Hand-over after the visit to the fabrication shop

They weld steel frames and pipework in small batches and can't find enough welders. They want a six-axis collaborative robot arm that carries a MIG torch and works next to people without a fence. We expect to sell about 600 a year. It is a mid-priced product: buyers compare quotes, but they won't accept a toy.

What it has to do:
- Reach 800 mm from shoulder axis to wrist centre, and carry 5 kg at the flange, torch set included.
- Weld once round a 120 mm pipe without stopping to unwind.
- Move between seams at 2 m/s, measured at the wrist, and come back to a taught point within ±0.05 mm.
- Weigh no more than 30 kg with its torch, because two people lift it from table to table.
- Hold its pose when power fails, stop from either of two stop lines, and notice when it runs into somebody.
- IP54: grinding dust and wet wiping. No cables outside the arm, apart from the torch's own.
- Survive a knock on the torch, and keep weld current out of its joints.

What it has to fit:
- Table: four M8 on a 144 mm circle, with two 6 mm dowels.
- Tool face: ISO 9409-1-50-4-M6.
- Torch: 350 A, gas cooled, 30 mm clamping diameter, with a keyway.
- Control box, already developed: 48 V DC, CAN FD and two stop lines, through one M23 connector. Typical draw 180 W.
- At the tool: an M12 socket with three inputs, three outputs and two analogue inputs, plus two teach buttons.

The maker is a machine builder with a good machining shop and hand assembly at benches. At this volume, large permanent metal moulds won't pay back. A fitter must be able to change a failed drive without special skills.

The designer's answer:

**What the joints have to carry**

The worst static case is the arm straight out and level. The flange is then 980 mm from the shoulder axis, because the wrist adds 180 mm to the 800 mm reach. The payload alone makes 5 × 9.81 × 0.98 = 48 N m. With my estimate of the arm's own weight, the shoulder sees about 121 N m and the elbow about 60 N m. The torch set's centre lies about 130 mm in front of the flange. If all 5 kg sit there, wrist pitch sees 5 × 9.81 × 0.31 = 15 N m from the payload and under 20 N m in all; forearm roll sees much the same with the wrist bent. Tool roll carries the torch 102 mm off its axis, so at most 5 N m. On a level table the base lifts nothing. It only accelerates about 10 kg m², and 10 rad/s² costs 100 N m.

The repeat target settles the gearing. A planetary gearhead with one arcminute of backlash moves the wrist 0.00029 × 800 = 0.23 mm. I choose strain wave reducers, which have practically no backlash, at 101:1. Three sizes cover six axes:

- Base and shoulder: size 25, 2 N m motor. 2 × 101 × 0.7 = 141 N m, rated 140 N m, peak 204 N m.
- Elbow and forearm roll: size 20, 1 N m motor. The reducer limits it to 64 N m, peak 107 N m.
- Wrist pitch and tool roll: size 17, 0.5 N m motor. 35 N m, peak 54 N m.

A size 20 at the shoulder would save weight, but 64 N m can't hold 121. The elbow has only 4 N m in hand, on estimated masses. The peak rating covers acceleration but not a steady load above 64 N m, so this stays open.

Each motor has a spring brake that closes without power. At the joints they hold 2 × 101 = 202, 101 and 61 N m, more than each axis needs.

**Two drives to a casting**

Six separate joint units would be the obvious layout, with six housings, six covers and six boards. I pair the drives at right angles instead, in three L-shaped modules for shoulder, elbow and wrist. That halves those pieces, and one two-axis board serves each pair. In the shoulder the faces that take the drives lie 75 and 124 mm from the crossing point, which leaves about 5 mm between the back of one drive and the flank of the other.

The links could run in the plane of the roll axes or beside it. In the plane, the elbow can't fold to 150°: 124 mm from its axis the two centre lines would be 62 mm apart, and the two bodies need nearly 100 mm, 48 + 50. So the upper arm lies to one side, starting 78 mm from the plane, and the elbow's leg, 50 mm in radius, passes it. The forearm starts on the roll axis and swings out to the same side, so that the last three axes still meet in a point.

The offset twists the upper arm. About 16 kg beyond it, at 107 mm, makes 17 N m, and up to about 35 N m with the wrist bent away from the arm. That is little for a closed section. At the waist it is about 100 × 51 mm with 4.5 mm walls, a section modulus near 24,000 mm³. The whole 121 N m gives 5 MPa there, and would give 6 MPa in the flatter section near the elbow, 94 × 40 mm. Cast A356 stands about 50 MPa in fatigue, so casting practice sets the wall.

**One cartridge, three sizes**

A failed drive must come out whole, so reducer, motor, brake and encoders form a cartridge that is built on the bench. It slides into its module and is held by twelve screws through the reducer. The motor shaft is hollow, and inside it an aluminium tube turns with the output. This tube guards the cables and carries the output's encoder ring to the rear, where one reader sees both motor and output. Nineteen bits at the output are 0.000012 rad, or 0.01 mm at 800 mm. The difference between the encoders, together with motor current, also shows a collision; I leave out torque sensors.

Stator and rotor are bonded, but neither has to come off to change a reducer, brake, encoder or seal. Both motor bearings slide in their bores under a wave washer, so heat can't jam them.

**Cables through joints that turn**

The harness runs through the tubes and the hollow links. It is gripped behind each encoder and turns freely at the outputs, so the length between grips decides the twist. The base has 360° over about 1.0 m, coiled in the foot. Shoulder and elbow share 285° over 0.85 m, forearm roll and wrist pitch 507° over 1.45 m. That is up to about 360°/m, near the top for torsion-rated cable, and it is reached only at the ends of travel. The harness's life at that twist is to be tested.

Tool roll turns a full turn at every pipe and has no room for slack. It gets a capsule slip ring with six 2 A circuits, for the control supply, both stop lines and the bus.

Typical draw is 180 / 48 = 3.75 A, which 1.5 mm² wire carries easily. Motors and logic have separate rails, so a stop leaves encoders and bus alive. Either stop line cuts the 24 V that feeds gate drivers and brakes, without asking the controller.

**The torch end**

The tool flange follows the ISO pattern. Above it come an adapter, an acetal insulator, a bought shock sensor, a bracket and a split holder. Two separate sets of screws and dowels enter the insulator and never meet, so weld current has no metal path into the bearings. Dowels, a key and a pin in the torch's keyway bring a replacement torch back to the same direction. The bracket clears the sensor's box while the sensor gives way: at 10° its knee, 62 mm out, sinks 11 mm of the 16 mm between them.

**Making 600 a year**

Milled from solid, the upper arm would need a billet of about 488 × 116 × 62 mm, 9.5 kg, and a cutter couldn't hollow it. Die-casting tools won't pay back. So foot, links and module housings are A356 sand castings with cores, machined mainly where something seats. Most get 2 mm of stock; the upper arm gets 4 mm, because its two sockets lie 380 mm apart and the casting's length varies.

The round cartridge pieces are turned from 6061-T6 and the shafts from 42CrMo4, hardened and ground. Covers and caps are ABS mouldings in small tools, drafted to leave the mould in a straight pull but for the caps' snap barbs. Gaskets are die-cut foam, 2 mm thick, squeezed to 1.35 mm. Lip seals keep grease in the reducers, and an axial lip closes each turning gap.

**Putting it together**

Cartridges go into their modules first. The arm then grows from the foot upward: the foot is screwed on from below, the two links through their cap and hatch openings, and the finished harness is drawn through, plugs first. Boards, covers and caps follow, and the torch comes last. In service, the slanted covers open straight onto the boards.

**Against the brief**

- Reach 800 mm: met, 380 + 420 mm.
- Payload 5 kg with torch set: met at the shoulder, 121 of 140 N m. The elbow's 60 of 64 N m rests on estimated masses and is to be tested. Both figures count 2 kg of torch set and the other 3 kg at the flange's face. If those 3 kg also sit 130 mm in front of it, they add 3 × 9.81 × 0.13 = 4 N m and the elbow has nothing left in hand. Before release the parts have to be weighed; above 64 N m the elbow needs a lighter wrist, or the size 25 drive in a larger housing. Another 5 kg on top of the torch would overrun the continuous ratings. The base bearing's tilting load is to be confirmed with its supplier.
- Once round a pipe: met in joint travel, ±360° at the tool. Torch clearance on real work is to be tested.
- 2 m/s at the wrist: to be tested under load. Stretched out it needs 2.5 rad/s; × 101 × 0.143 V s/rad that is 36 V of the 48. At the full 180°/s it is 45 V, so a loaded arm will run slower than that.
- ±0.05 mm: to be tested.
- Mass 30 kg: met by estimate, 26 kg with torch.
- Holding without power: met, 202, 101 and 61 N m against at most 125, 64 and 20 N m.
- Stop lines: both reach every drive board; the circuit is to be tested. Collision sensing: to be tested with people's limits in mind.
- Work without a fence: missed. Collision sensing can't make 2 m/s safe by itself: stretched out, the arm then carries ½ × 10 × 2.5² = 31 J, and people's limits are a few joules at most. Before release it needs a safety scanner that slows it before anyone comes within reach, to a speed still to be worked out and tested. Also to be worked out are how far the scanner must see, where it sits when the arm changes tables, and how the control box takes its signal. Until then the arm may not run without a fence.
- IP54: to be tested.
- No outside cables: met, apart from the torch's hose and its sensor lead.
- Torch knocks and weld current: the sensor gives way and the insulator breaks the path; both to be tested.
- Table, tool face, torch, tool socket and buttons: met, with four 9 mm holes and two 6 mm dowel holes on 144 mm, four M6 on 50 mm, a 30 mm clamp with a pin for the keyway, a 12-pole M12 socket and two buttons.
- Control box connection: one M23 socket takes 48 V, both stop lines and the bus. CAN FD through harness and slip ring is to be tested.
- 180 W: to be tested over a welding shift.
- Mid price: not costed; castings, mould tools and bought units have still to be quoted.
- Drive change by a fitter: not shown yet. The cartridge comes out whole, though link and harness have to come off first, and the arm has to be calibrated afterwards. A calibration routine without special skills has to be worked out and tried by a fitter.

One more trade-off: software limits alone protect the harness from being wound up. Protection for the day they fail is missed, and a plain pin won't give it. Base and forearm roll turn 720° from end to end, so their stops have to travel along for part of the way. At the pitch axes a stop has to give: 31 J caught within 1 mm is 31,000 N, or about 1,600 MPa of shear in a 5 mm pin. Both kinds have still to be worked out. The model still has no safety scanner and no mechanical stops.

design.py (build123d, millimetres) builds the pieces and their assembly, and ends with product, the parts list, where each made piece names the folder of its shop programs. Part 1 of 4:

FILE: design.py
"""Six-axis collaborative welding arm: 800 mm reach, 5 kg payload, with a MIG torch on a shock sensor."""

import math
from bisect import bisect
from dataclasses import dataclass
from functools import cache
from itertools import accumulate

from build123d import *



# ---- Skeleton and pose
SHOULDER_HEIGHT = 220
UPPER_ARM_LENGTH = 380
FOREARM_LENGTH = 420
WRIST_LENGTH = 180  # wrist centre to tool flange
BASE_ANGLE, SHOULDER_ANGLE, ELBOW_ANGLE, WRIST_ANGLE = 13, -44, 106, 92

# ---- Fits, taken off the shaft or added to the bore
SLIP = 0.03  # pilots and spigots
CLOSE = 0.02  # those that centre a gear or an encoder
HUB_SLIP = 0.06  # output hub in its link, and motor housing in its module
PRESS = 0.01  # bearing seats; shoulders and preload locate the rings
RING_PRESS = 0.08  # thin aluminium ring on its flange, and steel sleeves in plastic
RING_FIT = 0.03  # the motor's encoder ring on its ground seat
BOND = 0.05  # retaining compound
FOAM, FOAM_FITTED = 2, 1.35  # every gasket: closed-cell EPDM, squeezed by a third against a solid stop
LEAD = 0.5  # lead-in chamfers
STOCK = 2  # left on the castings for machining
EDGE_BREAK = 0.4  # milled where a casting's machined faces meet its skin, and drawn square
PITCHES = {2: 0.4, 2.5: 0.45, 3: 0.5, 4: 0.7, 5: 0.8, 6: 1.0, 8: 1.25}
CLEARANCE = {2: 2.4, 3: 3.4, 4: 4.5, 5: 5.5, 6: 6.6, 8: 9}
COUNTERBORE = {2: 4.4, 3: 6.5, 4: 8, 5: 10, 6: 11}
THREAD_DEPTH = {2: 6, 3: 7, 4: 10, 5: 12, 6: 9}  # of blind threads
HEADS = {2: (3.8, 1.5), 3: (5.5, 2.5), 4: (7, 3), 5: (8.5, 4), 6: (10, 5)}  # ISO 4762: head, key
SUNK_HEADS, SUNK_BELOW = {3: (6.72, 2), 4: (8.96, 2.5)}, 0.1  # ISO 10642: head, key

# ---- The drive cartridge, in three sizes; z = 0 is the reducer's seat and +z its output
FLANGE = 4  # of the motor housing
PILOT = 10  # its spigot in the module
NOSE = 9  # carries the front bearing and seal inside the flexspline
BEARING_WIDTH, SEAL_WIDTH, WASHER_HEIGHT = 7, 4, 2
WINDING_GAP = 1.5
PLATE, PLATE_RIM = 11, 2
BRAKE_HEIGHT, BRAKE_HUB, BRAKE_PILOT = 15, 6, 1.5  # bearing plate and harness guide each have a rim round the brake
CLIP_LAND, CLIP_PLAY = 0.6, 0.1  # of the circlips that keep wave generator and brake hub on their flats
DOG, DOG_DEPTH = 4, 2  # slot across the shaft's end: the lugs of the motor's encoder ring bottom in it
MOTOR_RING, OUTPUT_RING, READER_BOARD, RING_GAP = 1.5, 4, 1.6, 0.5
RING_SCREW, RING_SCREW_LENGTH = 2.5, 4
BRIM, GEAR_PILOT = 3.5, 1.5  # the flexspline's brim, and the motor housing's spigot in it
GEAR_SCREW_ANGLE, GEAR_SCREW_GRIP = 45, 1.8  # three screws from behind the flange hold the reducer on the cartridge
HUB, HUB_SKIRT, HUB_BOSS = 3, 3, 12
CLIP_ROOM = 2.5
TUBE_D, TUBE_BORE, TUBE_END, TUBE_SEAT = 16, 12, 15, 4.5  # the harness's plugs pass its bore
TUBE_BEARING_D, TUBE_BEARING = 21, 4  # 6702
WEB = 7  # of each link, under the output screws
GAP, RING_RELIEF = 0.5, 0.2  # from the joint ring to the link, and to the reducer
DUST_SEAL, DUST_SEAL_DEPTH, DUST_LIP = 2, 3, 0.4  # its rebate in the joint ring, and how far the link bends its lip
RATIO = 101
JOINT_SCREWS = 12
DOWEL, DOWEL_LENGTH, DOWEL_DEPTH = 3, 12, 7
DOWEL_SLOT = 3.6  # on both sides of the reducer, along a radius: a spigot centres, and the dowel only clocks
BRAKE_DOWEL_LENGTH, BRAKE_DOWEL_DEPTH = 24, 5  # clocks brake and harness guide to the bearing plate
DOWEL_ANGLE, HUB_DOWEL_ANGLE, HUB_SCREW_ANGLE, BRAKE_DOWEL_ANGLE = 15, 105, 15, 60
BRAKE_ANGLE, GUIDE_ANGLE, RADIAL_ANGLES = 30, 90, (0, 120, 240)
MOTOR_LEAD_ANGLE, BRAKE_LEAD_ANGLE, READER_LEAD, NOTCH = 300, 240, 15, 7
RADIAL_SINK = 0.3  # heads below the sleeve's face
GUIDE_GRIP, GUIDE_BOSS, GUIDE_WINDOW = 6.5, 25, 10  # carries the cable tube's bearing and the encoder reader, and holds the harness
GROMMET_WALL, GROMMET_RIM_D, GROMMET_RIM = 2, 15, 1.2
LINER_D, LINER_BORE, LINER_COLLAR, LINER_SLIT = 11.9, 9, 1.5, 3  # snap bush in the cable tube's mouth
LINER_GRIP, LINER_BARB, LINER_GROOVE_D, LINER_GROOVE = 5, 12.8, 13, 2.15
SLIP_RING_D, SLIP_RING_LENGTH, SLIP_RING_STEM, SLIP_RING_DRUM = 11.9, 20, 5, 8  # axis 6 has no room for slack
SLIP_RING_FLANGE_D, SLIP_RING_FLANGE, SLIP_RING_CIRCLE = 35, 1.5, 30
CLIP_SPACER, CLIP_REACH, CLIP_BAND, CLIP_WIDTH = 5, 8, 1, 7  # P-clips that keep twist and pull off the plugs in foot and flange body
FOOT_CLIP_ANGLE, FOOT_TIE_ANGLE, TOOL_CLIP_ANGLE = 315, 255, 15
CHANNEL = 50  # degrees: the harness's way from under a cap into its link
HARNESS_D, TOOL_HARNESS_D = 6, 3.5
COIL_RADIUS, COIL_PITCH, COIL_LEAD_IN = 40, 6.5, 24  # slack that takes the twist of axes 1, 4 and 5
FOOT_COIL_Z, FOREARM_COIL_Z, SLACK_X, SLACK_RADIUS = 84, 77, 190, 30  # the last two: one turn of slack in the upper arm
SUPPLY_LEAD, SIGNAL_LEAD, TWIN_LEAD, SOCKET_LEAD, BUTTON_WIRE, RETURN_WIRE = 4, 2.5, 1.8, 3, 0.9, 1.2


@dataclass(frozen=True)
class Drive:
    name: str
    size: int  # of the strain wave gear
    gear_d: float  # outer ring of the crossed roller bearing
    gear_h: float
    outer_h: float
    race_d: float
    screw_circle: float
    screw: int
    screw_length: int
    out_d: float  # circular spline
    out_circle: float
    teeth_d: float
    wave_h: float
    ring_d: float  # the bright ring at the seam
    ring_h: float
    motor_d: float
    stack: float
    winding: float  # overhang at each end
    gap_d: float
    rotor_bore: float
    sleeve_d: float
    journal: float
    clip_groove: float
    clip_t: float
    clip_lug: float
    clip_b: float
    clip_gap: float
    shaft_bore: float
    lead_d: float  # the motor's three leads together
    brake_d: float
    waves: int  # of the preload washer

    bearing_d = property(lambda d: d.journal + 12)
    key_d = property(lambda d: d.journal - 2)  # the two seats with flats
    key_flats = property(lambda d: d.journal - 4.4)
    end_d = property(lambda d: d.journal - 5)
    hub_d = property(lambda d: d.out_d + 4)
    boss_d = property(lambda d: d.end_d + 16)
    brake_circle = property(lambda d: d.brake_d - 7)
    guide_d = property(lambda d: d.brake_d + 4)
    reader_d = property(lambda d: d.brake_d - 16)
    lead_radius = property(lambda d: d.motor_d / 2 - 3)
    stack_front = property(lambda d: -FLANGE - WINDING_GAP - d.winding)
    stack_back = property(lambda d: d.stack_front - d.stack)
    plate_front = property(lambda d: d.stack_back - d.winding - WINDING_GAP)
    plate_back = property(lambda d: d.plate_front - PLATE)
    sleeve_back = property(lambda d: d.plate_back + PLATE_RIM)
    radial_z = property(lambda d: (d.plate_front + d.sleeve_back) / 2)
    brake_back = property(lambda d: d.plate_back - BRAKE_HEIGHT)
    clip_width = property(lambda d: d.clip_t + CLIP_PLAY)
    brake_clip = property(lambda d: d.plate_back - BRAKE_HUB)
    shaft_back = property(lambda d: d.brake_back - MOTOR_RING)
    ring_front = property(lambda d: d.shaft_back - 2 * RING_GAP)
    reader_front = property(lambda d: d.ring_front - OUTPUT_RING - RING_GAP)
    reader_back = property(lambda d: d.reader_front - READER_BOARD)
    guide_back = property(lambda d: d.reader_back - TUBE_BEARING)
    grommet_front = property(lambda d: d.guide_back - GROMMET_RIM - RING_GAP)
    grommet_back = property(lambda d: d.grommet_front - GROMMET_WALL)
    wave_front = property(lambda d: d.gear_h - 0.5)
    seal_front = property(lambda d: d.gear_h + CLIP_ROOM + SEAL_WIDTH)
    boss_front = property(lambda d: d.gear_h + HUB_BOSS)
    skirt_z = property(lambda d: d.ring_h - FLANGE + GAP)  # where the next link begins
    pocket_z = property(lambda d: d.outer_h + d.screw + 1.5)
    web_z = property(lambda d: d.gear_h + HUB)
    web_top = property(lambda d: d.web_z + WEB)


LARGE = Drive("Shoulder", size=25, gear_d=110, gear_h=34, outer_h=22, race_d=92, screw_circle=102, screw=4, screw_length=35,
              out_d=85, out_circle=77, teeth_d=63.5, wave_h=10, ring_d=116, ring_h=18.5,
              motor_d=85, stack=20, winding=5.5, gap_d=63, rotor_bore=51, sleeve_d=93,
              journal=35, clip_groove=28.6, clip_t=1.5, clip_lug=5, clip_b=3.5, clip_gap=4.2, shaft_bore=24, lead_d=4.7, brake_d=72, waves=5)
MIDDLE = Drive("Elbow", size=20, gear_d=90, gear_h=28.5, outer_h=19.5, race_d=76, screw_circle=84, screw=3, screw_length=30,
               out_d=70, out_circle=62, teeth_d=50.8, wave_h=8, ring_d=100, ring_h=14.5,
               motor_d=70, stack=14, winding=5, gap_d=51, rotor_bore=40, sleeve_d=77,
               journal=30, clip_groove=23.9, clip_t=1.2, clip_lug=4.4, clip_b=3, clip_gap=4.2, shaft_bore=20, lead_d=3.6, brake_d=58, waves=4)
SMALL = Drive("Wrist", size=17, gear_d=80, gear_h=26.5, outer_h=19, race_d=66, screw_circle=74, screw=3, screw_length=30,
              out_d=60, out_circle=54, teeth_d=43.2, wave_h=7, ring_d=88, ring_h=12.5,
              motor_d=60, stack=10, winding=4.5, gap_d=43, rotor_bore=33, sleeve_d=67,
              journal=25, clip_groove=19, clip_t=1.2, clip_lug=4, clip_b=2.6, clip_gap=3.6, shaft_bore=17, lead_d=3.2, brake_d=50, waves=3)
OUTPUT_SCREW_LENGTH = 16

# ---- The three two-axis modules; origin where the axes cross, roll leg along -z, pitch output along -y
WALL = 5
BARREL_TAPER = 2
COVER_SLANT = 33
COLLAR = 14  # takes the reducer's screws
BULKHEAD, WINDOW = 7, 58  # under the cover: carries and cools the drive board
COVER_WALL = 2.5
COVER_STOP, COVER_WASHER = 6, 0.5  # pips that the screws clamp, and the washers under their heads
WELL, WELL_WALL, WELL_INSET = 6.4, 1.8, 6.5  # recesses for the cover screws
WELL_MOUTH, WELL_LIP = 6, 1  # on a dome they open outward, above a lip of this thickness
GASKET_LEDGE, GASKET_WIDTH = 0.8, 3.2  # the gasket stands back from the cover's rim, clear of the gate's mark
WELL_ANGLES, HATCH_ANGLES = (12, 168, 270), (0, 90, 180, 270)
MOULD_DRAFT = math.tan(math.radians(1))
DOME_START = 5


@dataclass(frozen=True)
class Module:
    drive: Drive
    pitch: float  # centre to the two machined faces
    roll: float
    back: float  # centre to the cover's plane, along the barrel
    blend: float
    dome: float  # height and edge radius of the cover
    dome_edge: float
    cap_d: float  # black cap on the link that this module's pitch axis drives
    cap_y: float


SHOULDER = Module(LARGE, pitch=75, roll=124, back=33, blend=18, dome=32, dome_edge=16, cap_d=106, cap_y=140)
ELBOW = Module(MIDDLE, pitch=63, roll=108, back=37, blend=21, dome=23, dome_edge=14, cap_d=95, cap_y=124)
WRIST = Module(SMALL, pitch=61, roll=98, back=31, blend=26, dome=20, dome_edge=13, cap_d=85, cap_y=125)
MODULES = (SHOULDER, ELBOW, WRIST)

CAP_HEIGHT, CAP_EDGE, CAP_CROWN, CAP_WALL = 4.7, 4, 1.5, 2.2
CAP_LAND, CAP_LEDGE = 3.5, 1.2  # the gasket stands back from the rim by the ledge
CAP_NOTCH, CAP_NOTCH_HEIGHT = 10, 1  # for a blade, over one of the fingers
CAP_FINGERS, CAP_FINGER, CAP_SPIGOT, CAP_BEAD = 6, 8, 11.5, 0.6  # snap fingers: count, width, length, barb
CAP_GROOVE_AT, CAP_GROOVE, CAP_GROOVE_DEPTH = 7, 3.5, 0.8

# ---- Links: rows of x along the link, y from and to, half width, fullness
LINK_WALL = 4.5
LINK_DRAFT = 0.03  # slope of the flanks from the parting
UPPER_ARM_ROWS = [(0, -134, -99, 53, 3), (55, -135, -97, 54, 3), (120, -135, -88, 52, 3), (200, -132, -81, 50, 3),
                  (270, -127, -79, 48, 3), (330, -120, -80, 47, 3), (380, -119, -82, 45, 3)]
FOREARM_ROWS = [(124, -46, 30, 44, 2), (145, -60, 28, 47, 2.1), (165, -82, 20, 48, 2.2), (190, -104, 0, 47, 2.4),
                (215, -119, -36, 45, 2.5), (245, -128, -61, 42, 2.7), (282, -130, -78, 39, 2.8), (315, -129, -86, 38, 2.9),
                (345, -126, -86, 38, 3), (370, -122, -82, 39, 3), (395, -120, -78, 40, 3), (420, -119, -78, 39, 3)]
BARREL_BLEND, NECK_BLEND = 12, 40
LINK_STOCK, SKIRT_RUN = 4, 8  # for machining the upper arm; the outside of its skirts is milled this far past the sockets' floors
HATCH_X, HATCH_SLANT = 210, 11  # over the screws of axis 4
HATCH_D, HATCH_HEIGHT, HATCH_EDGE, HATCH_BORE, HATCH_LIP = 92, 6, 5, 70, 7

# ---- Foot
FOOT_D, FOOT_SHOULDER_D, FOOT_SHOULDER_Z, FOOT_FLARE = 168, 163, 32, 110
FOOT_WALL = 6
FOOT_BOLT_CIRCLE, FOOT_BOLT, FOOT_LUG, FOOT_SPOT_FACE, FOOT_ANGLE = 144, 8, 9, 17, 45
SCALLOP_CIRCLE, SCALLOP_D = 164, 40
FOOT_PLATE_D, FOOT_PLATE, FOOT_PLATE_CIRCLE, FOOT_MOUTH = 126, 3, 116, 98  # closes the foot from below
FOOT_PLATE_CLEAR, FOOT_GASKET = 0.3, (101, 109)
FOOT_DOWEL, EARTH_RADIUS, EARTH_ANGLE, LUG = 6, 29.5, 210, 0.8
INLET_X, INLET_Z, INLET_PAD, INLET_D, INLET_SQUARE = 86, 21, 36, 20, 22.6  # M23 socket at the back
TIE_EYE, TIE_WIDTH, FOOT_PLUG_HEIGHT = 5.5, 4, 10.2  # holds the two plugs between that socket and the harness
FOOT_PLUGS = {"Foot supply plug": (5.2, 21), "Foot bus plug": (14, 25)}  # side by side: width and length

# ---- Tool end, in the coordinates of drive 6
FLANGE_FACE = WRIST_LENGTH - WRIST.roll - FLANGE
BAND_D, BAND_FROM, BAND_TO, BAND_BORE = 96, 42, 68, 72
PORT_Z, PORT_SEAT, SOCKET_ANGLE = 54, 46.5, -30
BUTTON_ANGLES, LAMP_ANGLES = (60, 150), (90, 120)  # teach buttons and status lamps on the far side
LAMP_HEIGHT, LIGHT_PIPE_LENGTH = 0.6, 20.5  # side-emitting LEDs under the tool board's edge shine straight into the pipes
SOCKET_PORT, BUTTON_PORT, LIGHT_PIPE = (16, 1.5, 21), (12, 0.75, 15), 3  # thread, pitch, spot face
FLANGE_SCREW_CIRCLE, FLANGE_SCREWS, FLANGE_PILOT, FLANGE_DOWEL_ANGLE, FLANGE_DOWEL_DEPTH = 83, 4, 4, 45, 5
FLANGE_SCREW_ANGLE, FLANGE_THREAD = 15, 8
ISO_CIRCLE, ISO_BORE, ISO_SPIGOT, ISO_HEIGHT, ISO_DOWEL = 50, 31.5, 63, 6.5, 6  # ISO 9409-1-50-4-M6
ISO_ANGLE, ISO_DOWEL_ANGLE = 45, 180

# ---- Boards
BOARD, SPACER = 1.6, 3
THERMAL_PAD, PAD_BOSS = 1, 2.25  # each bridge lies on a thin pad, over a boss of the housing
DRIVE_BOARD, BOARD_WINDOW, BOARD_WINDOW_CORNER = (66, 86), (17, 30), 4  # all leads come up through the window
DRIVE_BOARD_HOLES = [(x, y) for x in (-20, 20) for y in (-30, 30)]
PAD_SIZE, PAD_Y = (24, 9), 35.5
# The roll drive's plugs lie on top of the board, the pitch drive's mirror them: length, width, height; x, y and turn of the wire end
DRIVE_PLUGS = {"Supply plug": ((23, 11.3, 5.2), (8.5, 7.5, 0)), "Motor plug": ((23, 13.4, 5.2), (-8.5, 8.5, 180)),
               "Bus plug": ((7.2, 12, 4.3), (0, 15, 90)), "Encoder plug": ((7.2, 10.8, 4.3), (12.3, 18.3, 45)),
               "Brake plug": ((7.2, 5.8, 4.3), (-9.5, 17.5, 135))}
HEADER_PINS, PIN_ROW, PIN_HOLE = {"Supply plug": (2, 5), "Motor plug": (3, 3.5)}, 21.7, 1.9  # count and pitch; from the wire end
TOOL_BOARD_D, TOOL_BOARD_CIRCLE, TOOL_BOARD_ANGLE = 54, 45, 30
SOCKET_PLUG, BUTTON_PLUG, POLE = (4.5, 16, 7), (4.5, 5.8, 7), 1.25  # JST GH
TOOL_PLUGS = [(0, -12.5, 90), (-4, 12.5, 270), (4, 12.5, 270)]  # tool socket and the two buttons: x, y, turn
FLAT_PLUG, FLAT_PLUG_MOUTH = (17.6, 12.7, 7.4), -14  # the tool harness's, lying along x

# ---- Torch set; z = 0 is the tool flange's face
ADAPTER_D, ADAPTER_TOP, ADAPTER_RECESS, ADAPTER_CIRCLE = 72, 11, 4, 32
ADAPTER_PLAY = 0.05  # its recess over the ISO 9409-1 spigot, so that spigot and dowel go in together
INSULATOR_NECK, INSULATOR_TOP, INSULATOR_PILOT, INSULATOR_WEB = 58, 66, 16, 10
SLEEVE_D, SLEEVE_HEAD_D, SLEEVE_HEAD, SLEEVE_WELL = 8, 11.5, 1.5, 12  # steel, under the insulator's screws
MOUNT_DOWEL, SENSOR_DOWEL_CIRCLE, SENSOR_DOWEL_ANGLE, HOLDER_DOWEL_PITCH = 4, 48, 22.5, 13
MOUNT_DOWEL_LENGTH, MOUNT_DOWEL_DEPTH, TORCH_KEY = 12, 7, 2.5  # the last is how far one of them stands into the torch's keyway
INSERT_D, INSERT_LENGTH, SENSOR_GRIP, HEAD_ROOM, CLAMP_GRIP = 6, 10, 26, 6, 7
SENSOR_D, SENSOR_TOP, SENSOR_CIRCLE, SENSOR_STUB = 62, 120, 44, 16
SENSOR_SEAM, SENSOR_SCREW_Z, SENSOR_SCREW_ANGLE = 71, 103, 222
SENSOR_BOX_TOP = 124  # the bracket clears it through the sensor's 10 degrees of travel
BRACKET_WIDTH, BRACKET_FROM, BRACKET_FOOT, BRACKET_END = 30, 140, 22, 208
BRACKET_HEEL, BRACKET_KNEE, BRACKET_LEG = 14, -62, (-56, -78)
BRACKET_POCKET, POCKET_WIDTH, POCKET_DEPTH = ((-52, 152), (-63, 180)), 14, 3
SLIT, SLIT_END, PINCH_X = 2, -28, -16
KEY, KEY_LENGTH, KEYWAY_TO = 5, 18, 10.3  # DIN 6885 feather key: it holds the bracket from turning on the stub
HOLDER_END, HOLDER_WIDTH, HOLDER_WALL, CLAMP_SCREW_Y = 244, 50, 5, 19.5
TORCH_X, TORCH_D, TORCH_FROM, TORCH_TO = -102, 30, 125, 250
NECK_D, NECK_STRAIGHT, NECK_RADIUS, NECK_ANGLE, NECK_END = 15, 38, 100, 22, 15
FERRULE_D, FERRULE_LENGTH, TORCH_SCREW_Z, TORCH_SCREW_ANGLE = 19, 6, 187, 195
COLLAR_LENGTH, NOZZLE_D, NOZZLE_LENGTH, STICK_OUT = 8, 22, 55, 10
HOSE_D, HOSE_FROM, HOSE_PITCH = 28, -35, 10
HOSE_COLLAR_D, HOSE_SPINE, HOSE_SPINES = 32, 5, 6

UP = (Align.CENTER, Align.CENTER, Align.MIN)
DOWN = (Align.CENTER, Align.CENTER, Align.MAX)


# ---- Sketch and feature helpers
def outline(*corners):
    """Half section in the XZ plane through corners (radius, z) or (radius, z, chamfer)."""
    points = []
    for before, corner, after in zip(corners[-1:] + corners[:-1], corners, corners[1:] + corners[:1]):
        here = Vector(*corner[:2])
        points += [here + (Vector(*other[:2]) - here).normalized() * corner[2] for other in (before, after)] if len(corner) > 2 else [here]
    return Plane.XZ * Face(Wire.make_polygon(points))


def ring(bore, outside, low, high, edge=0):
    """Half section of a plain ring."""
    broken = (edge,) if edge else ()
    return outline(*[(d / 2, z, *broken) for d, z in ((bore, low), (outside, low), (outside, high), (bore, high))])


def polar(radius, angle):
    return radius * math.cos(math.radians(angle)), radius * math.sin(math.radians(angle))


def around(circle, count, z=0, start=0, flip=False):
    """Places on a pitch circle, facing +z (or -z)."""
    return [Rot(0, 0, start + k * 360 / count) * Pos(circle / 2, 0, z) * Rot(180 * flip, 0, 0) for k in range(count)]


def radial(radius, z, angles):
    """Places on a cylinder, facing outward."""
    return [Rot(0, 0, a) * Pos(radius, 0, z) * Rot(0, 90, 0) for a in angles]


def drill(places, diameter, depth):
    with Locations(*places):
        Cylinder(diameter / 2, depth, align=DOWN, mode=Mode.SUBTRACT)


def tap(places, size, depth):
    """Blind threads, with the tap drill three pitches deeper."""
    drill(places, size - PITCHES[size], depth + 3 * PITCHES[size])
    drill(places, size, depth)


def counterbore(seats, size, grip):
    """For cap screws: a clearance hole under each seat, and room for the head above it."""
    drill(seats, CLEARANCE[size], grip)
    with Locations(*seats):
        Cylinder(COUNTERBORE[size] / 2, 50, align=UP, mode=Mode.SUBTRACT)


def countersink(places, depth, size=3):
    with Locations(*places):
        CounterSinkHole(CLEARANCE[size] / 2, SUNK_HEADS[size][0] / 2, depth, 90)


def notch(places, depth):
    """Slots with a round end at each place, open along its +x."""
    with Locations(*places):
        Cylinder(NOTCH / 2, depth, align=DOWN, mode=Mode.SUBTRACT)
        Box(2 * NOTCH, NOTCH, depth, align=(Align.MIN, Align.CENTER, Align.MAX), mode=Mode.SUBTRACT)


def keyed_bore(d, z):
    """The bore with two flats that goes on the motor shaft."""
    with BuildSketch(Plane.XY.offset(z)) as key:
        Circle((d.key_d + CLOSE) / 2)
        Rectangle(d.key_flats + SLIP, 2 * d.key_d, mode=Mode.INTERSECT)
    return key.sketch


def section(x, y0, y1, half, power):
    """The outline of a link across x. power: 2 an ellipse, 4 a well rounded box."""
    middle, edges = (y0 + y1) / 2, []
    for side in (1, -1):
        turns = [k * math.pi / 400 for k in range(401)]
        unit = [(math.copysign(abs(math.cos(t)) ** (2 / power), math.cos(t)), round(math.sin(t), 9) ** (2 / power)) for t in turns]
        fine = [Vector(x, middle + u * (y1 - middle - LINK_DRAFT * half * v), side * half * v) for u, v in unit]
        run = [0, *accumulate((b - a).length for a, b in zip(fine, fine[1:]))]
        spots = [(bisect(run, s := run[-1] * k / 12) - 1, s) for k in range(1, 12)]
        points = [fine[0], *(fine[i] + (fine[i + 1] - fine[i]) * ((s - run[i]) / (run[i + 1] - run[i])) for i, s in spots), fine[-1]]
        ways = [Vector(0, -LINK_DRAFT, way * side).normalized() * (run[-1] / 12) for way in (1, -1)]
        edges.append(Edge.make_spline(points, ways, parameters=list(range(13)), scale=False))
    return Wire(edges)


def evened(rows, count=22):
    """Rows at even steps, on curves through the given ones that never overshoot them."""
    steps = [math.hypot(b[0] - a[0], max(abs(v - u) for u, v in zip(a[1:4], b[1:4]))) for a, b in zip(rows, rows[1:])]
    rates = [[(v - u) / h for u, v in zip(a, b)] for a, b, h in zip(rows, rows[1:], steps)]
    slopes = [rates[0], *([2 * p * q / (p + q) if p * q > 0 else 0 for p, q in zip(a, b)] for a, b in zip(rates, rates[1:])), rates[-1]]
    out = []
    for i in range(count):
        s, k = i * sum(steps) / (count - 1), 0
        while k < len(steps) - 1 and s > steps[k]:
            s, k = s - steps[k], k + 1
        t, h = s / steps[k], steps[k]
        out.append([(1 + 2 * t) * (1 - t) ** 2 * a + t * (1 - t) ** 2 * h * p + t * t * (3 - 2 * t) * b + t * t * (t - 1) * h * q
                    for a, b, p, q in zip(rows[k], rows[k + 1], slopes[k], slopes[k + 1])])
    return out


def swept(rows, wall=0):
    """A link's body lofted through its rows; with a wall, the room inside it."""
    inner = []
    for before, row, after in zip(rows[:1] + rows, rows, rows[1:] + rows[-1:]):
        inset = [wall * math.hypot(1, (after[i] - before[i]) / (after[0] - before[0])) for i in (1, 2, 3)]
        inner.append((row[0], row[1] + inset[0], row[2] - inset[1], row[3] - inset[2], row[4]))
    return Solid.make_loft([section(*row) for row in evened(inner)])


def dome(across, along, height, edge):
    """Sections of an oval cover: nearly upright at the rim, rounding over to a flat top."""
    start = math.radians(DOME_START)
    turns = [start + (math.pi / 2 - start) * k / 7 for k in range(8)]
    rows = [(height * (math.sin(t) - math.sin(start)) / (1 - math.sin(start)), edge * (math.cos(start) - math.cos(t))) for t in turns]
    return [Pos(0, 0, z) * Face(Wire(Edge.make_ellipse(across - inset, along - inset))) for z, inset in rows]


# ---- Module housings and their covers
def roll_seat(m):
    return Pos(0, 0, -m.roll - FLANGE) * Rot(180, 0, 0)


def pitch_seat(m):
    return Pos(0, -m.pitch - FLANGE, 0) * Rot(90, 0, 0)


def barrel_radius(m, y):
    return m.drive.ring_d / 2 + (y + m.pitch) * math.tan(math.radians(BARREL_TAPER))


def cover_rim(m):
    """The slanted face's plane (origin in the middle of its ellipse, +y toward the leg) and its two half axes."""
    cos, sin = polar(1, COVER_SLANT)
    taper, radius = math.tan(math.radians(BARREL_TAPER)), barrel_radius(m, m.back)
    low, high = radius / (cos - taper * sin), radius / (cos + taper * sin)
    plane = Plane((0, m.back, 0), x_dir=(1, 0, 0), z_dir=(0, cos, sin))
    return plane.location * Pos(0, (low - high) / 2, 0), radius, (low + high) / 2


@cache
def module_body(m, wall=0):
    """Barrel and leg blended into each other, with their ends left long; with a wall, the room inside."""
    front, rear = -m.pitch - 25, m.back + 70
    with BuildPart() as body:
        with Locations(Pos(0, front, 0) * Rot(-90, 0, 0) * Rot(0, 0, -90)):
            Cone(barrel_radius(m, front) - wall, barrel_radius(m, rear) - wall, rear - front, align=UP)
        with Locations(Rot(0, 0, 90)):
            Cylinder(m.drive.ring_d / 2 - wall, m.roll + 25, align=DOWN)
        fillet(body.edges().filter_by(GeomType.CIRCLE, reverse=True).filter_by(GeomType.LINE, reverse=True), m.blend + wall)
    return body.part


@cache
def module_room(m):
    """What the core leaves: the room, narrowed by a collar at each drive, and the window in the bulkhead."""
    d, rim = m.drive, cover_rim(m)[0]
    bore, wide = d.sleeve_d / 2 - STOCK, d.ring_d / 2 - 1
    with BuildPart() as collar:
        revolve(outline((bore, 40), (wide + 12, 40), (wide + 12, -FLANGE - 2), (wide, -FLANGE - 4),
                        (wide, -FLANGE - COLLAR - (wide - bore)), (bore, -FLANGE - COLLAR)), Axis.Z)
    with BuildPart() as room:
        add(module_body(m, WALL))
        split(bisect_by=Plane(rim).offset(-BULKHEAD), keep=Keep.BOTTOM)
        with Locations(roll_seat(m), pitch_seat(m)):
            add(collar.part, mode=Mode.SUBTRACT)
        with Locations(rim * Pos(0, 0, -BULKHEAD - 1)):
            Cylinder(WINDOW / 2 - STOCK, BULKHEAD + 25, align=UP)
    return room.part


def pad_seats(z=0):
    return [Pos(0, side * PAD_Y, z) for side in (-1, 1)]


def wells(across, along):
    """The domed, oval covers have three screws; the flat, round hatch needs four."""
    return [Pos(polar(across - WELL_INSET, a)[0], polar(along - WELL_INSET, a)[1], 0) for a in (HATCH_ANGLES if across == along else WELL_ANGLES)]


def cover_size(m):
    return tuple(round(half - 0.5, 1) for half in cover_rim(m)[1:])


def make_module_housing(m):
    """One casting carries two drives at right angles."""
    d, rim = m.drive, cover_rim(m)[0]
    with BuildPart() as housing:
        add(module_body(m))
        split(bisect_by=Plane(rim), keep=Keep.BOTTOM)
        split(bisect_by=Plane.XZ.offset(m.pitch), keep=Keep.BOTTOM)
        split(bisect_by=Plane.XY.offset(-m.roll), keep=Keep.TOP)
        add(module_room(m), mode=Mode.SUBTRACT)
        for seat in (roll_seat(m), pitch_seat(m)):
            face = seat * Pos(0, 0, -FLANGE)
            bore = outline((0, 0), (d.sleeve_d / 2 + LEAD, 0), (d.sleeve_d / 2, -LEAD), (d.sleeve_d / 2, -COLLAR - 3), (0, -COLLAR - 3))
            revolve(face * bore, Axis.Z.located(face), mode=Mode.SUBTRACT)
            tap([face * at for at in around(d.screw_circle, JOINT_SCREWS)], d.screw, reducer_thread(d))
            drill([face * at for at in around(d.screw_circle, 1, start=DOWEL_ANGLE)], DOWEL + SLIP, DOWEL_DEPTH)
        with Locations(*[rim * at for at in pad_seats()]):
            Box(*PAD_SIZE, PAD_BOSS, align=UP)
        drill([rim], WINDOW, BULKHEAD + 1)  # the board's tall parts hang in it
        tap([rim * at for at in wells(*cover_size(m)) + [Pos(*xy) for xy in DRIVE_BOARD_HOLES]], 3, BULKHEAD + 1)
    return housing.part


def reducer_thread(d):
    return d.screw_length - d.outer_h - FLANGE + 2


def well(height):
    """The recess for one cover screw."""
    return Solid.make_cone(WELL / 2, WELL / 2 + height * MOULD_DRAFT, height, Plane.XY.offset(COVER_WALL))


def well_mouths(across, along, height, edge):
    """Drafted notches from the wells out through a dome's flank, which would else run out to a feather edge. The flat hatch needs none."""
    if across == along:
        return []
    start, inset = math.radians(DOME_START), WELL_INSET - WELL / 2 - WELL_LIP - height * MOULD_DRAFT / 2
    lip = height * (math.sin(math.acos(math.cos(start) - inset / edge)) - math.sin(start)) / (1 - math.sin(start))
    with BuildPart() as mouth:
        with BuildSketch(Plane.XY.offset(round(lip, 1))):
            Rectangle(WELL_INSET, WELL_MOUTH, align=(Align.MIN, Align.CENTER))
        extrude(amount=height - lip, taper=-1)
    return [at * Rot(0, 0, angle) * mouth.part for at, angle in zip(wells(across, along), WELL_ANGLES)]


def cover_stop():
    """Passes through the gasket and stands on the casting."""
    return Solid.make_cone(COVER_STOP / 2 - 0.1, COVER_STOP / 2, FOAM_FITTED, Plane.XY.offset(-FOAM_FITTED))


def cover_hole():
    """For a cover screw, drafted toward the stop."""
    depth = COVER_WALL + FOAM_FITTED
    return Solid.make_cone(CLEARANCE[3] / 2 + depth * MOULD_DRAFT, CLEARANCE[3] / 2, depth, Plane.XY.offset(-FOAM_FITTED))


def cover_room(across, along, height, edge):
    with BuildPart() as room:
        loft(dome(across - COVER_WALL, along - COVER_WALL, height - COVER_WALL, edge - COVER_WALL))
        with Locations(*wells(across, along)):
            Cone(WELL / 2 + WELL_WALL, WELL / 2 + WELL_WALL + height * MOULD_DRAFT, height, align=UP, mode=Mode.SUBTRACT)
    return room.part


def make_cover(across, along, height, edge):
    with BuildPart() as cover:
        loft(dome(across, along, height, edge))
        add(cover_room(across, along, height, edge), mode=Mode.SUBTRACT)
        with Locations(*wells(across, along)):
            add(cover_stop())
            add(well(height), mode=Mode.SUBTRACT)
            add(cover_hole(), mode=Mode.SUBTRACT)
        for mouth in well_mouths(across, along, height, edge):
            add(mouth, mode=Mode.SUBTRACT)
    return cover.part


def make_module_cover(m):
    return make_cover(*cover_size(m), m.dome, m.dome_edge)


def make_hatch_cover():
    return make_cover(HATCH_D / 2, HATCH_D / 2, HATCH_HEIGHT, HATCH_EDGE)


def gasket_sketch(across, along):
    with BuildSketch() as flat:
        Ellipse(across - GASKET_LEDGE, along - GASKET_LEDGE)
        Ellipse(across - GASKET_LEDGE - GASKET_WIDTH, along - GASKET_LEDGE - GASKET_WIDTH, mode=Mode.SUBTRACT)
        with Locations(*wells(across, along)):
            Circle(COVER_STOP / 2 + FOAM + 0.3)
        fillet([v for v in flat.face().inner_wires()[0].vertices() if abs(v.Y) > 0.01 and abs(v.X) > 0.01], 1.5)
        with Locations(*wells(across, along)):
            Circle(COVER_STOP / 2 + 0.1, mode=Mode.SUBTRACT)
    return flat.sketch


def make_gasket(across, along):
    with BuildPart() as gasket:
        extrude(gasket_sketch(across, along), FOAM)
    return gasket.part


def make_ring_gasket(bore, outside):
    with BuildPart() as gasket:
        revolve(ring(bore, outside, 0, FOAM), Axis.Z)
    return gasket.part


# ---- Links
def socket_cut(d):
    """What is machined out of a link to take a drive's output: room for the reducer's screws, the pilot and the middle hole."""
    return outline((0, d.skirt_z), (d.gear_d / 2 + 0.5, d.skirt_z), (d.gear_d / 2 + 0.5, d.pocket_z), (d.hub_d / 2 + LEAD, d.pocket_z),
                   (d.hub_d / 2, d.pocket_z + LEAD), (d.hub_d / 2, d.web_z), (d.boss_d / 2 + 1, d.web_z), (d.boss_d / 2 + 1, d.web_top + STOCK + 1),
                   (0, d.web_top + STOCK + 1))


def machine_socket(d, seat):
    revolve(seat * socket_cut(d), Axis.Z.located(seat), mode=Mode.SUBTRACT)
    drill([seat * at for at in around(d.out_circle, JOINT_SCREWS, d.web_top)], CLEARANCE[d.screw], WEB)
    drill([seat * at for at in around(d.out_circle, 1, d.web_top, HUB_DOWEL_ANGLE)], DOWEL + SLIP, WEB)


def mouth_z(m):
    return m.cap_y - m.pitch - FLANGE


def mouth_d(m):
    return m.cap_d - 2 * CAP_LAND


def cap_gasket(m):
    return mouth_d(m), m.cap_d - 2 * CAP_LEDGE


def clip_radius(d):
    return d.boss_d / 2 + 4.5


def clip_seat(d, angle):
    """On a link's web, between two output screws; its x points outward."""
    return around(2 * clip_radius(d), 1, d.web_top, angle)[0]


@cache
def link_barrel(m, run=0):
    """The round end of a link, in the coordinates of the drive that it sits on."""
    d = m.drive
    waist = (d.ring_d / 2, d.pocket_z + run)
    with BuildPart() as barrel:
        with BuildSketch(Plane.XZ):
            with BuildLine():
                Polyline((m.cap_d / 2 + 0.5, mouth_z(m)), (0, mouth_z(m)), (0, d.skirt_z), (d.ring_d / 2, d.skirt_z), waist)
                TangentArc(waist, (m.cap_d / 2 + 0.5, mouth_z(m)), tangent=(0, 1))
            make_face()
        revolve(axis=Axis.Z)
    return barrel.part


def blend_in(link, body, radius):
    """Adds a body to the link and fillets the crease between them."""
    before = link.part
    add(body)
    fillet(new_edges(before, body, combined=link.part).sort_by(Axis.Z, reverse=True), radius)


def core_barrel(m, seat, stock=STOCK):
    """Shapes a link's core at a barrel: metal stays round the socket, and a ramp leads from under the cap down into the arm."""
    d = m.drive
    outer, top, floor = d.gear_d / 2 + 0.5 + LINK_WALL, d.web_top + stock, d.pocket_z + LINK_WALL
    ramp = d.hub_d / 2 + d.web_z + LINK_WALL * math.sqrt(2)  # radius plus height: a wall's thickness off the hub's seat
    with Locations(seat):
        Cylinder(outer, top, align=UP, mode=Mode.SUBTRACT)
    with BuildPart() as under_cap:
        with Locations((0, 0, top)):
            Cylinder(mouth_d(m) / 2 - stock, mouth_z(m) - d.web_top + 25, align=UP)
        fillet(under_cap.edges().sort_by(Axis.Z)[0], 2)
        way_in = outline((ramp - top - 2, top + 2), (ramp - floor, floor), (outer + 2, floor), (outer + 2, top + 2))
        revolve(Rot(0, 0, 180 - CHANNEL / 2) * way_in, Axis.Z, CHANNEL)
    add(seat * under_cap.part)


def machine_barrel(m, seat):
    d, top, r = m.drive, mouth_z(m), mouth_d(m) / 2
    machine_socket(d, seat)
    groove = top - CAP_GROOVE_AT
    mouth = outline((0, top), (r + LEAD, top), (r, top - LEAD), (r, groove), (r + CAP_GROOVE_DEPTH, groove), (r + CAP_GROOVE_DEPTH, groove - CAP_GROOVE),
                    (r, groove - CAP_GROOVE), (r, d.web_top), (0, d.web_top))
    revolve(seat * mouth, Axis.Z.located(seat), mode=Mode.SUBTRACT)


UPPER_ARM_SEATS = (pitch_seat(SHOULDER) * Rot(0, 0, 180), Pos(UPPER_ARM_LENGTH, 0, 0) * pitch_seat(ELBOW))
FOREARM_SEATS = (Pos(ELBOW.roll + FLANGE, 0, 0) * Rot(0, 90, 0) * Rot(0, 0, 90), Pos(FOREARM_LENGTH, 0, 0) * pitch_seat(WRIST))
HATCH = Pos(HATCH_X, 0, 0) * Rot(0, 0, HATCH_SLANT) * Rot(0, 90, 0)


@cache
def upper_arm_skin():
    with BuildPart() as skin:
        add(swept(UPPER_ARM_ROWS))
        for m, seat in zip((SHOULDER, ELBOW), UPPER_ARM_SEATS):
            blend_in(skin, seat * link_barrel(m, SKIRT_RUN), BARREL_BLEND)
    return skin.part


def skirt_stock(d):
    """The band that is cast round a skirt of the upper arm, thickest away from the arm, which lies along -x."""
    r, top = d.ring_d / 2 + LINK_STOCK - 1, d.pocket_z + SKIRT_RUN - 1
    with BuildPart() as band:
        centre = Pos(1, 0, 0)
        revolve(centre * outline((0, d.skirt_z), (r, d.skirt_z), (r, top - LINK_STOCK), (r - LINK_STOCK - 1, top + 1), (0, top + 1)), Axis.Z.located(centre))
    return band.part


def skirt_root(d):
    """The band is milled off in line with the socket, but for its root under the arm"""
    with BuildPart() as root:
        add(skirt_stock(d))
        Box(d.ring_d, d.ring_d, d.web_top, align=(Align.MAX, Align.CENTER, Align.MIN), mode=Mode.INTERSECT)
    return root.part


@cache
def upper_arm_room():
    with BuildPart() as room:
        add(swept(UPPER_ARM_ROWS, LINK_WALL))
        for m, seat in zip((SHOULDER, ELBOW), UPPER_ARM_SEATS):
            core_barrel(m, seat, LINK_STOCK)
    return room.part


def make_upper_arm():
    with BuildPart() as arm:
        add(upper_arm_skin())
        for m, seat in zip((SHOULDER, ELBOW), UPPER_ARM_SEATS):
            add(seat * skirt_root(m.drive))
        add(upper_arm_room(), mode=Mode.SUBTRACT)
        for m, seat in zip((SHOULDER, ELBOW), UPPER_ARM_SEATS):
            machine_barrel(m, seat)
    return arm.part


@cache
def forearm_skin():
    d, seat = MIDDLE, FOREARM_SEATS[0]
    with BuildPart() as skin:
        with Locations(seat * Pos(0, 0, -10)):
            Cylinder(d.ring_d / 2, 140, align=UP)
        split(bisect_by=Plane(HATCH), keep=Keep.BOTTOM)
        blend_in(skin, swept(FOREARM_ROWS), NECK_BLEND)
        split(bisect_by=Plane(seat).offset(d.skirt_z), keep=Keep.TOP)
        blend_in(skin, FOREARM_SEATS[1] * link_barrel(WRIST), BARREL_BLEND)
    return skin.part


@cache
def forearm_room():
    d, seat = MIDDLE, FOREARM_SEATS[0]
    with BuildPart() as room:
        with Locations(seat):
            Cylinder(d.ring_d / 2 - LINK_WALL, 120, align=UP)
        add(swept(FOREARM_ROWS, LINK_WALL))
        with Locations(HATCH * Pos(0, 0, -HATCH_LIP)):
            Cylinder(HATCH_D / 2 + 1 + LINK_WALL + 1, 60, align=UP, mode=Mode.SUBTRACT)
        split(bisect_by=Plane(seat).offset(d.web_top + STOCK), keep=Keep.TOP)
        with Locations(seat * Pos(0, 0, 70)):
            Cylinder(HATCH_BORE / 2, 60, align=UP)
        core_barrel(WRIST, FOREARM_SEATS[1])
    return room.part


def make_forearm():
    d, seat = MIDDLE, FOREARM_SEATS[0]
    with BuildPart() as arm:
        add(forearm_skin())
        add(forearm_room(), mode=Mode.SUBTRACT)
        machine_socket(d, seat)
        drill([seat * Pos(0, 0, d.web_top + STOCK + 1)], HATCH_BORE - 1, STOCK + 1)  # face for the screw heads
        with Locations(HATCH):
            Cylinder(HATCH_D / 2 + 1, 30, align=UP, mode=Mode.SUBTRACT)
        tap([HATCH * at for at in wells(HATCH_D / 2, HATCH_D / 2)], 3, HATCH_LIP + 1)
        machine_barrel(WRIST, FOREARM_SEATS[1])
    return arm.part


def cap_outlines(m):
    """Half sections of a cap's outside and of the room under it; z = 0 lies on its gasket. The barbs let go when the rim is prised up at its notch."""
    r, spigot, crown = m.cap_d / 2, mouth_d(m) / 2 - 0.1, CAP_HEIGHT + CAP_CROWN
    bead, catch = spigot + 0.1 + CAP_BEAD, -CAP_GROOVE_AT - FOAM_FITTED
    with BuildSketch(Plane.XZ) as outside:
        with BuildLine():
            Polyline((0, crown), (0, -CAP_SPIGOT), (spigot - 0.3, -CAP_SPIGOT), (bead, catch - 0.85), (bead, catch - 0.35),
                     (spigot, catch + 0.05), (spigot, 0), (r, 0), (r - 0.3, CAP_HEIGHT))
            TangentArc((0, crown), (r - 0.3, CAP_HEIGHT), tangent=(1, 0))
        make_face()
        fillet(outside.vertices().filter_by(lambda v: v.X > spigot and v.Y > 1), CAP_EDGE)
    with BuildSketch(Plane.XZ) as room:
        with BuildLine():
            Polyline((0, crown - CAP_WALL), (0, -CAP_SPIGOT), (spigot - 1.4, -CAP_SPIGOT), (spigot - 1.6, CAP_HEIGHT - CAP_WALL + 0.3))
            TangentArc((0, crown - CAP_WALL), (spigot - 1.6, CAP_HEIGHT - CAP_WALL + 0.3), tangent=(1, 0))
        make_face()
        fillet(room.vertices().filter_by(lambda v: v.X > 1 and v.Y > 1), 1)
    return outside.sketch, room.sketch


def cap_notch(m, length):
    """Under the rim and outside the gasket; it widens toward the outside."""
    with BuildPart() as slot:
        with BuildSketch(Plane.XZ.offset(m.cap_d / 2 - CAP_LEDGE)):
            Rectangle(CAP_NOTCH, 2 * CAP_NOTCH_HEIGHT)
        extrude(amount=length, taper=-1)
    return slot.part


def make_cap(m):
    outside, room = cap_outlines(m)
    with BuildPart() as lid_and_fingers:
        Cylinder(m.cap_d, 2 * CAP_HEIGHT, align=UP)
        with BuildSketch():
            with PolarLocations(mouth_d(m) / 2, CAP_FINGERS, 180 / CAP_FINGERS):
                Rectangle(CAP_FINGER, CAP_FINGER)
        extrude(amount=-CAP_SPIGOT - 1, taper=2)
    with BuildPart() as cap:
        revolve(outside, Axis.Z)
        revolve(room, Axis.Z, mode=Mode.SUBTRACT)
        add(lid_and_fingers.part, mode=Mode.INTERSECT)
        add(cap_notch(m, 2 * CAP_LEDGE), mode=Mode.SUBTRACT)
    return cap.part


# ---- Foot
FOOT_SEAT = Pos(0, 0, SHOULDER_HEIGHT) * roll_seat(SHOULDER)
FOOT_TOP = FOOT_SEAT.position.Z - LARGE.skirt_z
FOOT_CEILING = FOOT_SEAT.position.Z - LARGE.web_top
FOOT_BOLTS = around(FOOT_BOLT_CIRCLE, 4, FOOT_LUG, FOOT_ANGLE)
FOOT_PLATE_SCREWS = around(FOOT_PLATE_CIRCLE, 4, 0, FOOT_ANGLE, flip=True)
FOOT_RECESS = FOOT_PLATE + FOOT_PLATE_CLEAR
FOOT_PLATE_THREADS = [at * Pos(0, 0, -FOOT_RECESS) for at in FOOT_PLATE_SCREWS]
FOOT_DOWELS = around(FOOT_BOLT_CIRCLE, 2, 0, 90, flip=True)  # set the arm on its stand again without teaching it anew
EARTH = around(2 * EARTH_RADIUS, 1, FOOT_CEILING, EARTH_ANGLE, flip=True)[0]
FOOT_CLIP, FOOT_TIE = (FOOT_SEAT * clip_seat(LARGE, angle) for angle in (FOOT_CLIP_ANGLE, FOOT_TIE_ANGLE))
INLET = radial(INLET_X, INLET_Z, [180])[0]
INLET_SCREWS = [Pos(x * INLET_SQUARE / 2, y * INLET_SQUARE / 2, 0) for x in (-1, 1) for y in (-1, 1)]
DRAFT = 2

@cache
def foot_skin():
    with BuildPart() as scallop:
        Cone(SCALLOP_D / 2, SCALLOP_D / 2 + FOOT_TOP * math.tan(math.radians(DRAFT)), FOOT_TOP, align=UP)
        fillet(scallop.edges().sort_by(Axis.Z)[0], 3)
    with BuildPart() as skin:
        with BuildSketch(Plane.XZ) as half:
            with BuildLine():
                Polyline((LARGE.ring_d / 2, FOOT_TOP), (0, FOOT_TOP), (0, 0), (FOOT_D / 2, 0), (FOOT_SHOULDER_D / 2, FOOT_SHOULDER_Z))
                RadiusArc((FOOT_SHOULDER_D / 2, FOOT_SHOULDER_Z), (LARGE.ring_d / 2, FOOT_TOP), FOOT_FLARE)
            make_face()
            fillet(half.vertices().filter_by(lambda v: abs(v.Y - FOOT_SHOULDER_Z) < 0.01), 14)
        revolve(axis=Axis.Z)
        with Locations(*around(SCALLOP_CIRCLE, 4, FOOT_LUG + STOCK, FOOT_ANGLE)):
            add(scallop.part, mode=Mode.SUBTRACT)
        with BuildSketch():  # pad for the socket
            with Locations((-INLET_X - STOCK - 1, 0)):
                RectangleRounded(25, INLET_PAD + 6, 4, align=(Align.MIN, Align.CENTER))
        extrude(amount=INLET_Z + INLET_PAD / 2, taper=DRAFT)
    return skin.part


@cache
def foot_room():
    with BuildPart() as room:
        revolve(outline((0, -5), (FOOT_MOUTH / 2, -5), (FOOT_MOUTH / 2, 9), (FOOT_D / 2 - FOOT_WALL - 2, 11, 2), (FOOT_SHOULDER_D / 2 - FOOT_WALL - 1, FOOT_SHOULDER_Z - 2),
                        (FOOT_SHOULDER_D / 2 - FOOT_WALL - 12, FOOT_CEILING - STOCK, 2), (0, FOOT_CEILING - STOCK)), Axis.Z)
        with Locations(*around(SCALLOP_CIRCLE, 4, 0, FOOT_ANGLE)):
            Cylinder(SCALLOP_D / 2 + FOOT_WALL + 1, FOOT_TOP, align=UP, mode=Mode.SUBTRACT)
    return room.part


def make_foot():
    with BuildPart() as foot:
        add(foot_skin())
        add(foot_room(), mode=Mode.SUBTRACT)
        machine_socket(LARGE, FOOT_SEAT)
        drill([Pos(0, 0, FOOT_CEILING)], LARGE.out_circle + 11, STOCK + 1)
        drill([Rot(180, 0, 0)], FOOT_PLATE_D + 1, FOOT_RECESS)
        drill([Rot(180, 0, 0)], FOOT_GASKET[1] + 1, FOOT_RECESS + FOAM_FITTED)
        drill(FOOT_DOWELS, FOOT_DOWEL, FOOT_DOWEL)
        drill([EARTH], 4, WEB)
        drill([FOOT_CLIP, FOOT_TIE], 3, WEB)
        tap(FOOT_PLATE_THREADS, 3, THREAD_DEPTH[3])
        drill([at * Pos(0, 0, 3 * STOCK) for at in FOOT_BOLTS], FOOT_SPOT_FACE, 3 * STOCK)
        drill(FOOT_BOLTS, CLEARANCE[FOOT_BOLT], FOOT_LUG)
        split(bisect_by=Plane(INLET), keep=Keep.BOTTOM)
        drill([INLET], INLET_D + 0.5, 22)
        tap([INLET * at for at in INLET_SCREWS], 3, THREAD_DEPTH[3])
    return foot.part


def make_foot_plate():
    with BuildPart() as plate:
        Cylinder(FOOT_PLATE_D / 2, FOOT_PLATE, align=UP)
        countersink(FOOT_PLATE_SCREWS, FOOT_PLATE)
    return plate.part


# ---- Drive cartridge: the joint ring, and behind it the turned pieces
def make_motor_housing(d):
    bore, seal, seat, nose = d.motor_d / 2 + BOND / 2, d.journal / 2 + 3.5, (d.bearing_d + PRESS) / 2, d.bearing_d / 2 + 1.75
    front, sleeve, pilot, rim = -FLANGE + BEARING_WIDTH, (d.sleeve_d - HUB_SLIP) / 2, (d.race_d - CLOSE) / 2, (d.gear_d + RING_PRESS) / 2
    with BuildPart() as housing:
        revolve(outline((seal, NOSE, 0.3), (nose, NOSE, LEAD), (nose, GEAR_PILOT), (pilot, GEAR_PILOT, 0.3), (pilot, 0), (rim, 0, LEAD),
                        (rim, -FLANGE, 0.3), (sleeve, -FLANGE), (sleeve, -FLANGE - PILOT), (sleeve - 0.3, -FLANGE - PILOT - 1),
                        (sleeve - 0.3, d.sleeve_back, LEAD), (bore, d.sleeve_back, LEAD), (bore, d.stack_front), (bore - 1.5, d.stack_front),
                        (bore - 1.5, -FLANGE), (seat, -FLANGE, LEAD), (seat, front), (seal - 1, front),
                        (seal - 1, NOSE - SEAL_WIDTH), (seal, NOSE - SEAL_WIDTH)), Axis.Z)
        drill(around(d.screw_circle, JOINT_SCREWS), CLEARANCE[d.screw], FLANGE)
        drill(around(d.screw_circle, 1, start=DOWEL_ANGLE), DOWEL - 0.02, FLANGE)
        drill(gear_screws(d), CLEARANCE[2], GEAR_SCREW_GRIP)
        drill(gear_screws(d, FLANGE), COUNTERBORE[2], FLANGE - GEAR_SCREW_GRIP)
        countersink(radial_screws(d), 5)
    return housing.part


def gear_screws(d, behind=GEAR_SCREW_GRIP):
    return around(d.screw_circle, 3, -behind, GEAR_SCREW_ANGLE, flip=True)


def radial_screws(d):
    return radial(d.sleeve_d / 2 - 0.3 - RADIAL_SINK, d.radial_z, RADIAL_ANGLES)


def make_joint_ring(d):
    """Holds the dust seal, and stands clear of the reducer."""
    bore, top = d.gear_d / 2, d.ring_h - FLANGE
    with BuildPart() as band:
        revolve(outline((bore, -FLANGE, 0.4), (d.ring_d / 2, -FLANGE, 0.4), (d.ring_d / 2, top, 0.3), (bore + DUST_SEAL, top, 0.3),
                        (bore + DUST_SEAL, top - DUST_SEAL_DEPTH), (bore + RING_RELIEF, top - DUST_SEAL_DEPTH), (bore + RING_RELIEF, 0), (bore, -LEAD)), Axis.Z)
    return band.part


def make_motor_shaft(d):
    end, key, journal, bore = d.end_d / 2, d.key_d / 2, (d.journal + PRESS) / 2, d.shaft_bore / 2
    rotor, top, groove = (d.rotor_bore - SLIP) / 2, d.seal_front + 0.3, d.clip_groove / 2
    wave_back, seat = d.wave_front - d.wave_h, (d.end_d + RING_FIT) / 2
    with BuildPart() as shaft:
        revolve(outline((bore, top, 0.3), (end, top, LEAD), (end, d.wave_front + d.clip_width), (groove, d.wave_front + d.clip_width),
                        (groove, d.wave_front), (end, d.wave_front), (end, d.wave_front - CLIP_LAND), (key, d.wave_front - CLIP_LAND, LEAD),
                        (key, wave_back), (journal, wave_back, LEAD), (journal, -FLANGE),
                        (journal + 1.5, -FLANGE), (journal + 1.5, -FLANGE - WINDING_GAP), (rotor + 1.5, -FLANGE - WINDING_GAP, 0.3),
                        (rotor + 1.5, d.stack_front + 2), (rotor, d.stack_front + 2), (rotor, d.stack_back - 2.5, LEAD), (journal + 1.5, d.stack_back - 2.5),
                        (journal + 1.5, d.plate_front), (journal, d.plate_front), (journal, d.plate_back, LEAD), (key, d.plate_back),
                        (key, d.brake_clip + CLIP_LAND, LEAD), (seat, d.brake_clip + CLIP_LAND), (seat, d.brake_clip), (groove, d.brake_clip),
                        (groove, d.brake_clip - d.clip_width), (seat, d.brake_clip - d.clip_width), (seat, d.shaft_back, LEAD), (bore, d.shaft_back, 0.3)), Axis.Z)
        for low, high in ((wave_back, d.wave_front), (d.shaft_back, d.plate_back)):  # flats for the wave generator and the brake
            with Locations(*around(d.key_flats + 4, 2, low)):
                Box(4, d.key_d, high - low, align=UP, mode=Mode.SUBTRACT)
        with Locations((0, 0, d.shaft_back)):
            Box(DOG, d.key_d, DOG_DEPTH, align=UP, mode=Mode.SUBTRACT)
    return shaft.part


def circlip_seats(d):
    return [Pos(0, 0, d.wave_front), Pos(0, 0, d.brake_clip - d.clip_t)]


def make_bearing_plate(d):
    spigot, seat, floor = d.motor_d / 2, (d.bearing_d + PRESS) / 2, d.plate_front - BEARING_WIDTH - WASHER_HEIGHT
    rim, back = d.sleeve_d / 2 - 0.5, d.plate_back - BRAKE_PILOT
    with BuildPart() as plate:
        revolve(outline((seat, d.plate_front, LEAD), (spigot, d.plate_front, LEAD), (spigot, d.sleeve_back), (rim, d.sleeve_back), (rim, back, LEAD),
                        (d.brake_d / 2, back, 0.3), (d.brake_d / 2, d.plate_back), (seat - 3.5, d.plate_back), (seat - 3.5, floor), (seat, floor)), Axis.Z)
        tap(around(d.brake_circle, 3, d.plate_back, BRAKE_ANGLE, flip=True), 3, THREAD_DEPTH[3])
        drill([brake_dowel(d, d.plate_back)], DOWEL - 0.02, BRAKE_DOWEL_DEPTH)
        tap(plate_threads(d), 3, THREAD_DEPTH[3])
        notch([lead_notch(d)], PLATE + BRAKE_PILOT)
    return plate.part


def brake_dowel(d, z):
    return around(d.brake_circle, 1, z, BRAKE_DOWEL_ANGLE, flip=True)[0]


def lead_notch(d):
    """The motor's leads are laid into it from the side, with their plug on."""
    return around(d.brake_d + 4, 1, d.plate_back - BRAKE_PILOT, MOTOR_LEAD_ANGLE, flip=True)[0]


def plate_threads(d):
    return radial(d.motor_d / 2, d.radial_z, RADIAL_ANGLES)


def make_output_hub(d):
    z, seal, room = d.gear_h, d.end_d / 2 + seal_section(d.end_d), d.clip_groove / 2 + d.clip_lug + 1
    tube, recess = (TUBE_END + BOND) / 2, (d.out_d + SLIP) / 2
    with BuildPart() as hub:
        revolve(outline((recess, z - HUB_SKIRT, 0.4), ((d.hub_d - HUB_SLIP) / 2, z - HUB_SKIRT, 0.3), ((d.hub_d - HUB_SLIP) / 2, d.web_z, LEAD), (d.boss_d / 2, d.web_z),
                        (d.boss_d / 2, d.boss_front, LEAD), (tube, d.boss_front, LEAD), (tube, d.boss_front - TUBE_SEAT, 0.3), (seal - 2, d.boss_front - TUBE_SEAT),
                        (seal - 2, d.seal_front), (seal, d.seal_front), (seal, z + CLIP_ROOM, 0.3), (room, z + CLIP_ROOM), (room, z), (recess, z)), Axis.Z)
        drill(around(d.out_circle, JOINT_SCREWS, d.web_z), CLEARANCE[d.screw], HUB)
        drill(around(d.out_circle, 1, d.web_z, HUB_DOWEL_ANGLE), DOWEL - 0.02, HUB)
        countersink(hub_screws(d), HUB)
        if d == SMALL:
            tap(SLIP_RING_SCREWS, 2, THREAD_DEPTH[2])
    return hub.part


SLIP_RING_SCREWS = around(SLIP_RING_CIRCLE, 2, SMALL.boss_front, 90 + TOOL_CLIP_ANGLE)


def hub_screws(d):
    return around(d.out_circle, 2, d.web_z - SUNK_BELOW, HUB_SCREW_ANGLE)


def make_cable_tube(d):
    """Bonded in the hub; its mouth is grooved for the liner's barb, and its far end carries the output's encoder ring and slides into a ball bearing."""
    outer, seat, journal, bore = TUBE_D / 2, TUBE_END / 2, (TUBE_END - PRESS) / 2, TUBE_BORE / 2
    groove, catch = LINER_GROOVE_D / 2, d.boss_front - LINER_GRIP
    with BuildPart() as tube:
        revolve(outline((bore, catch - LINER_GROOVE), (groove, catch - LINER_GROOVE), (groove, catch), (bore, catch),
                        (bore, d.boss_front, LEAD), (seat, d.boss_front, 0.3),
                        (seat, d.boss_front - TUBE_SEAT), (outer, d.boss_front - TUBE_SEAT), (outer, d.ring_front), (journal, d.ring_front),
                        (journal, d.guide_back, 0.3), (bore, d.guide_back, 0.3)), Axis.Z)
    return tube.part


def make_harness_guide(d):
    """A cup over the encoder. The seats for brake, reader and the tube's bearing are turned in one chucking; its grommet grips the harness."""
    outer, pilot, seat, hole = d.guide_d / 2, d.brake_d / 2, (TUBE_BEARING_D - PRESS) / 2, TUBE_BORE / 2
    front = d.brake_back + BRAKE_PILOT
    with BuildPart() as guide:
        revolve(outline((pilot, front, 0.3), (outer, front, 0.3), (outer, d.guide_back, 1), (GUIDE_BOSS / 2, d.guide_back), (GUIDE_BOSS / 2, d.grommet_back, LEAD),
                        (hole, d.grommet_back), (hole, d.grommet_front), (seat - 1, d.grommet_front), (seat - 1, d.guide_back), (seat, d.guide_back),
                        (seat, d.reader_back, 0.3), (d.reader_d / 2, d.reader_back), (d.reader_d / 2, d.brake_back, 0.3), (pilot, d.brake_back)), Axis.Z)
        counterbore(guide_screws(d), 3, GUIDE_GRIP)
        drill([brake_dowel(d, d.guide_back)], DOWEL + SLIP, d.brake_back - d.guide_back)
        drill(reader_screws(d, d.reader_back), 2, TUBE_BEARING)
        drill([guide_window(d)], GUIDE_WINDOW, d.brake_back - d.guide_back)
        notch(guide_notches(d), front - d.guide_back)
    return guide.part


def guide_screws(d):
    return around(d.brake_circle, 3, d.brake_back - GUIDE_GRIP, GUIDE_ANGLE, flip=True)
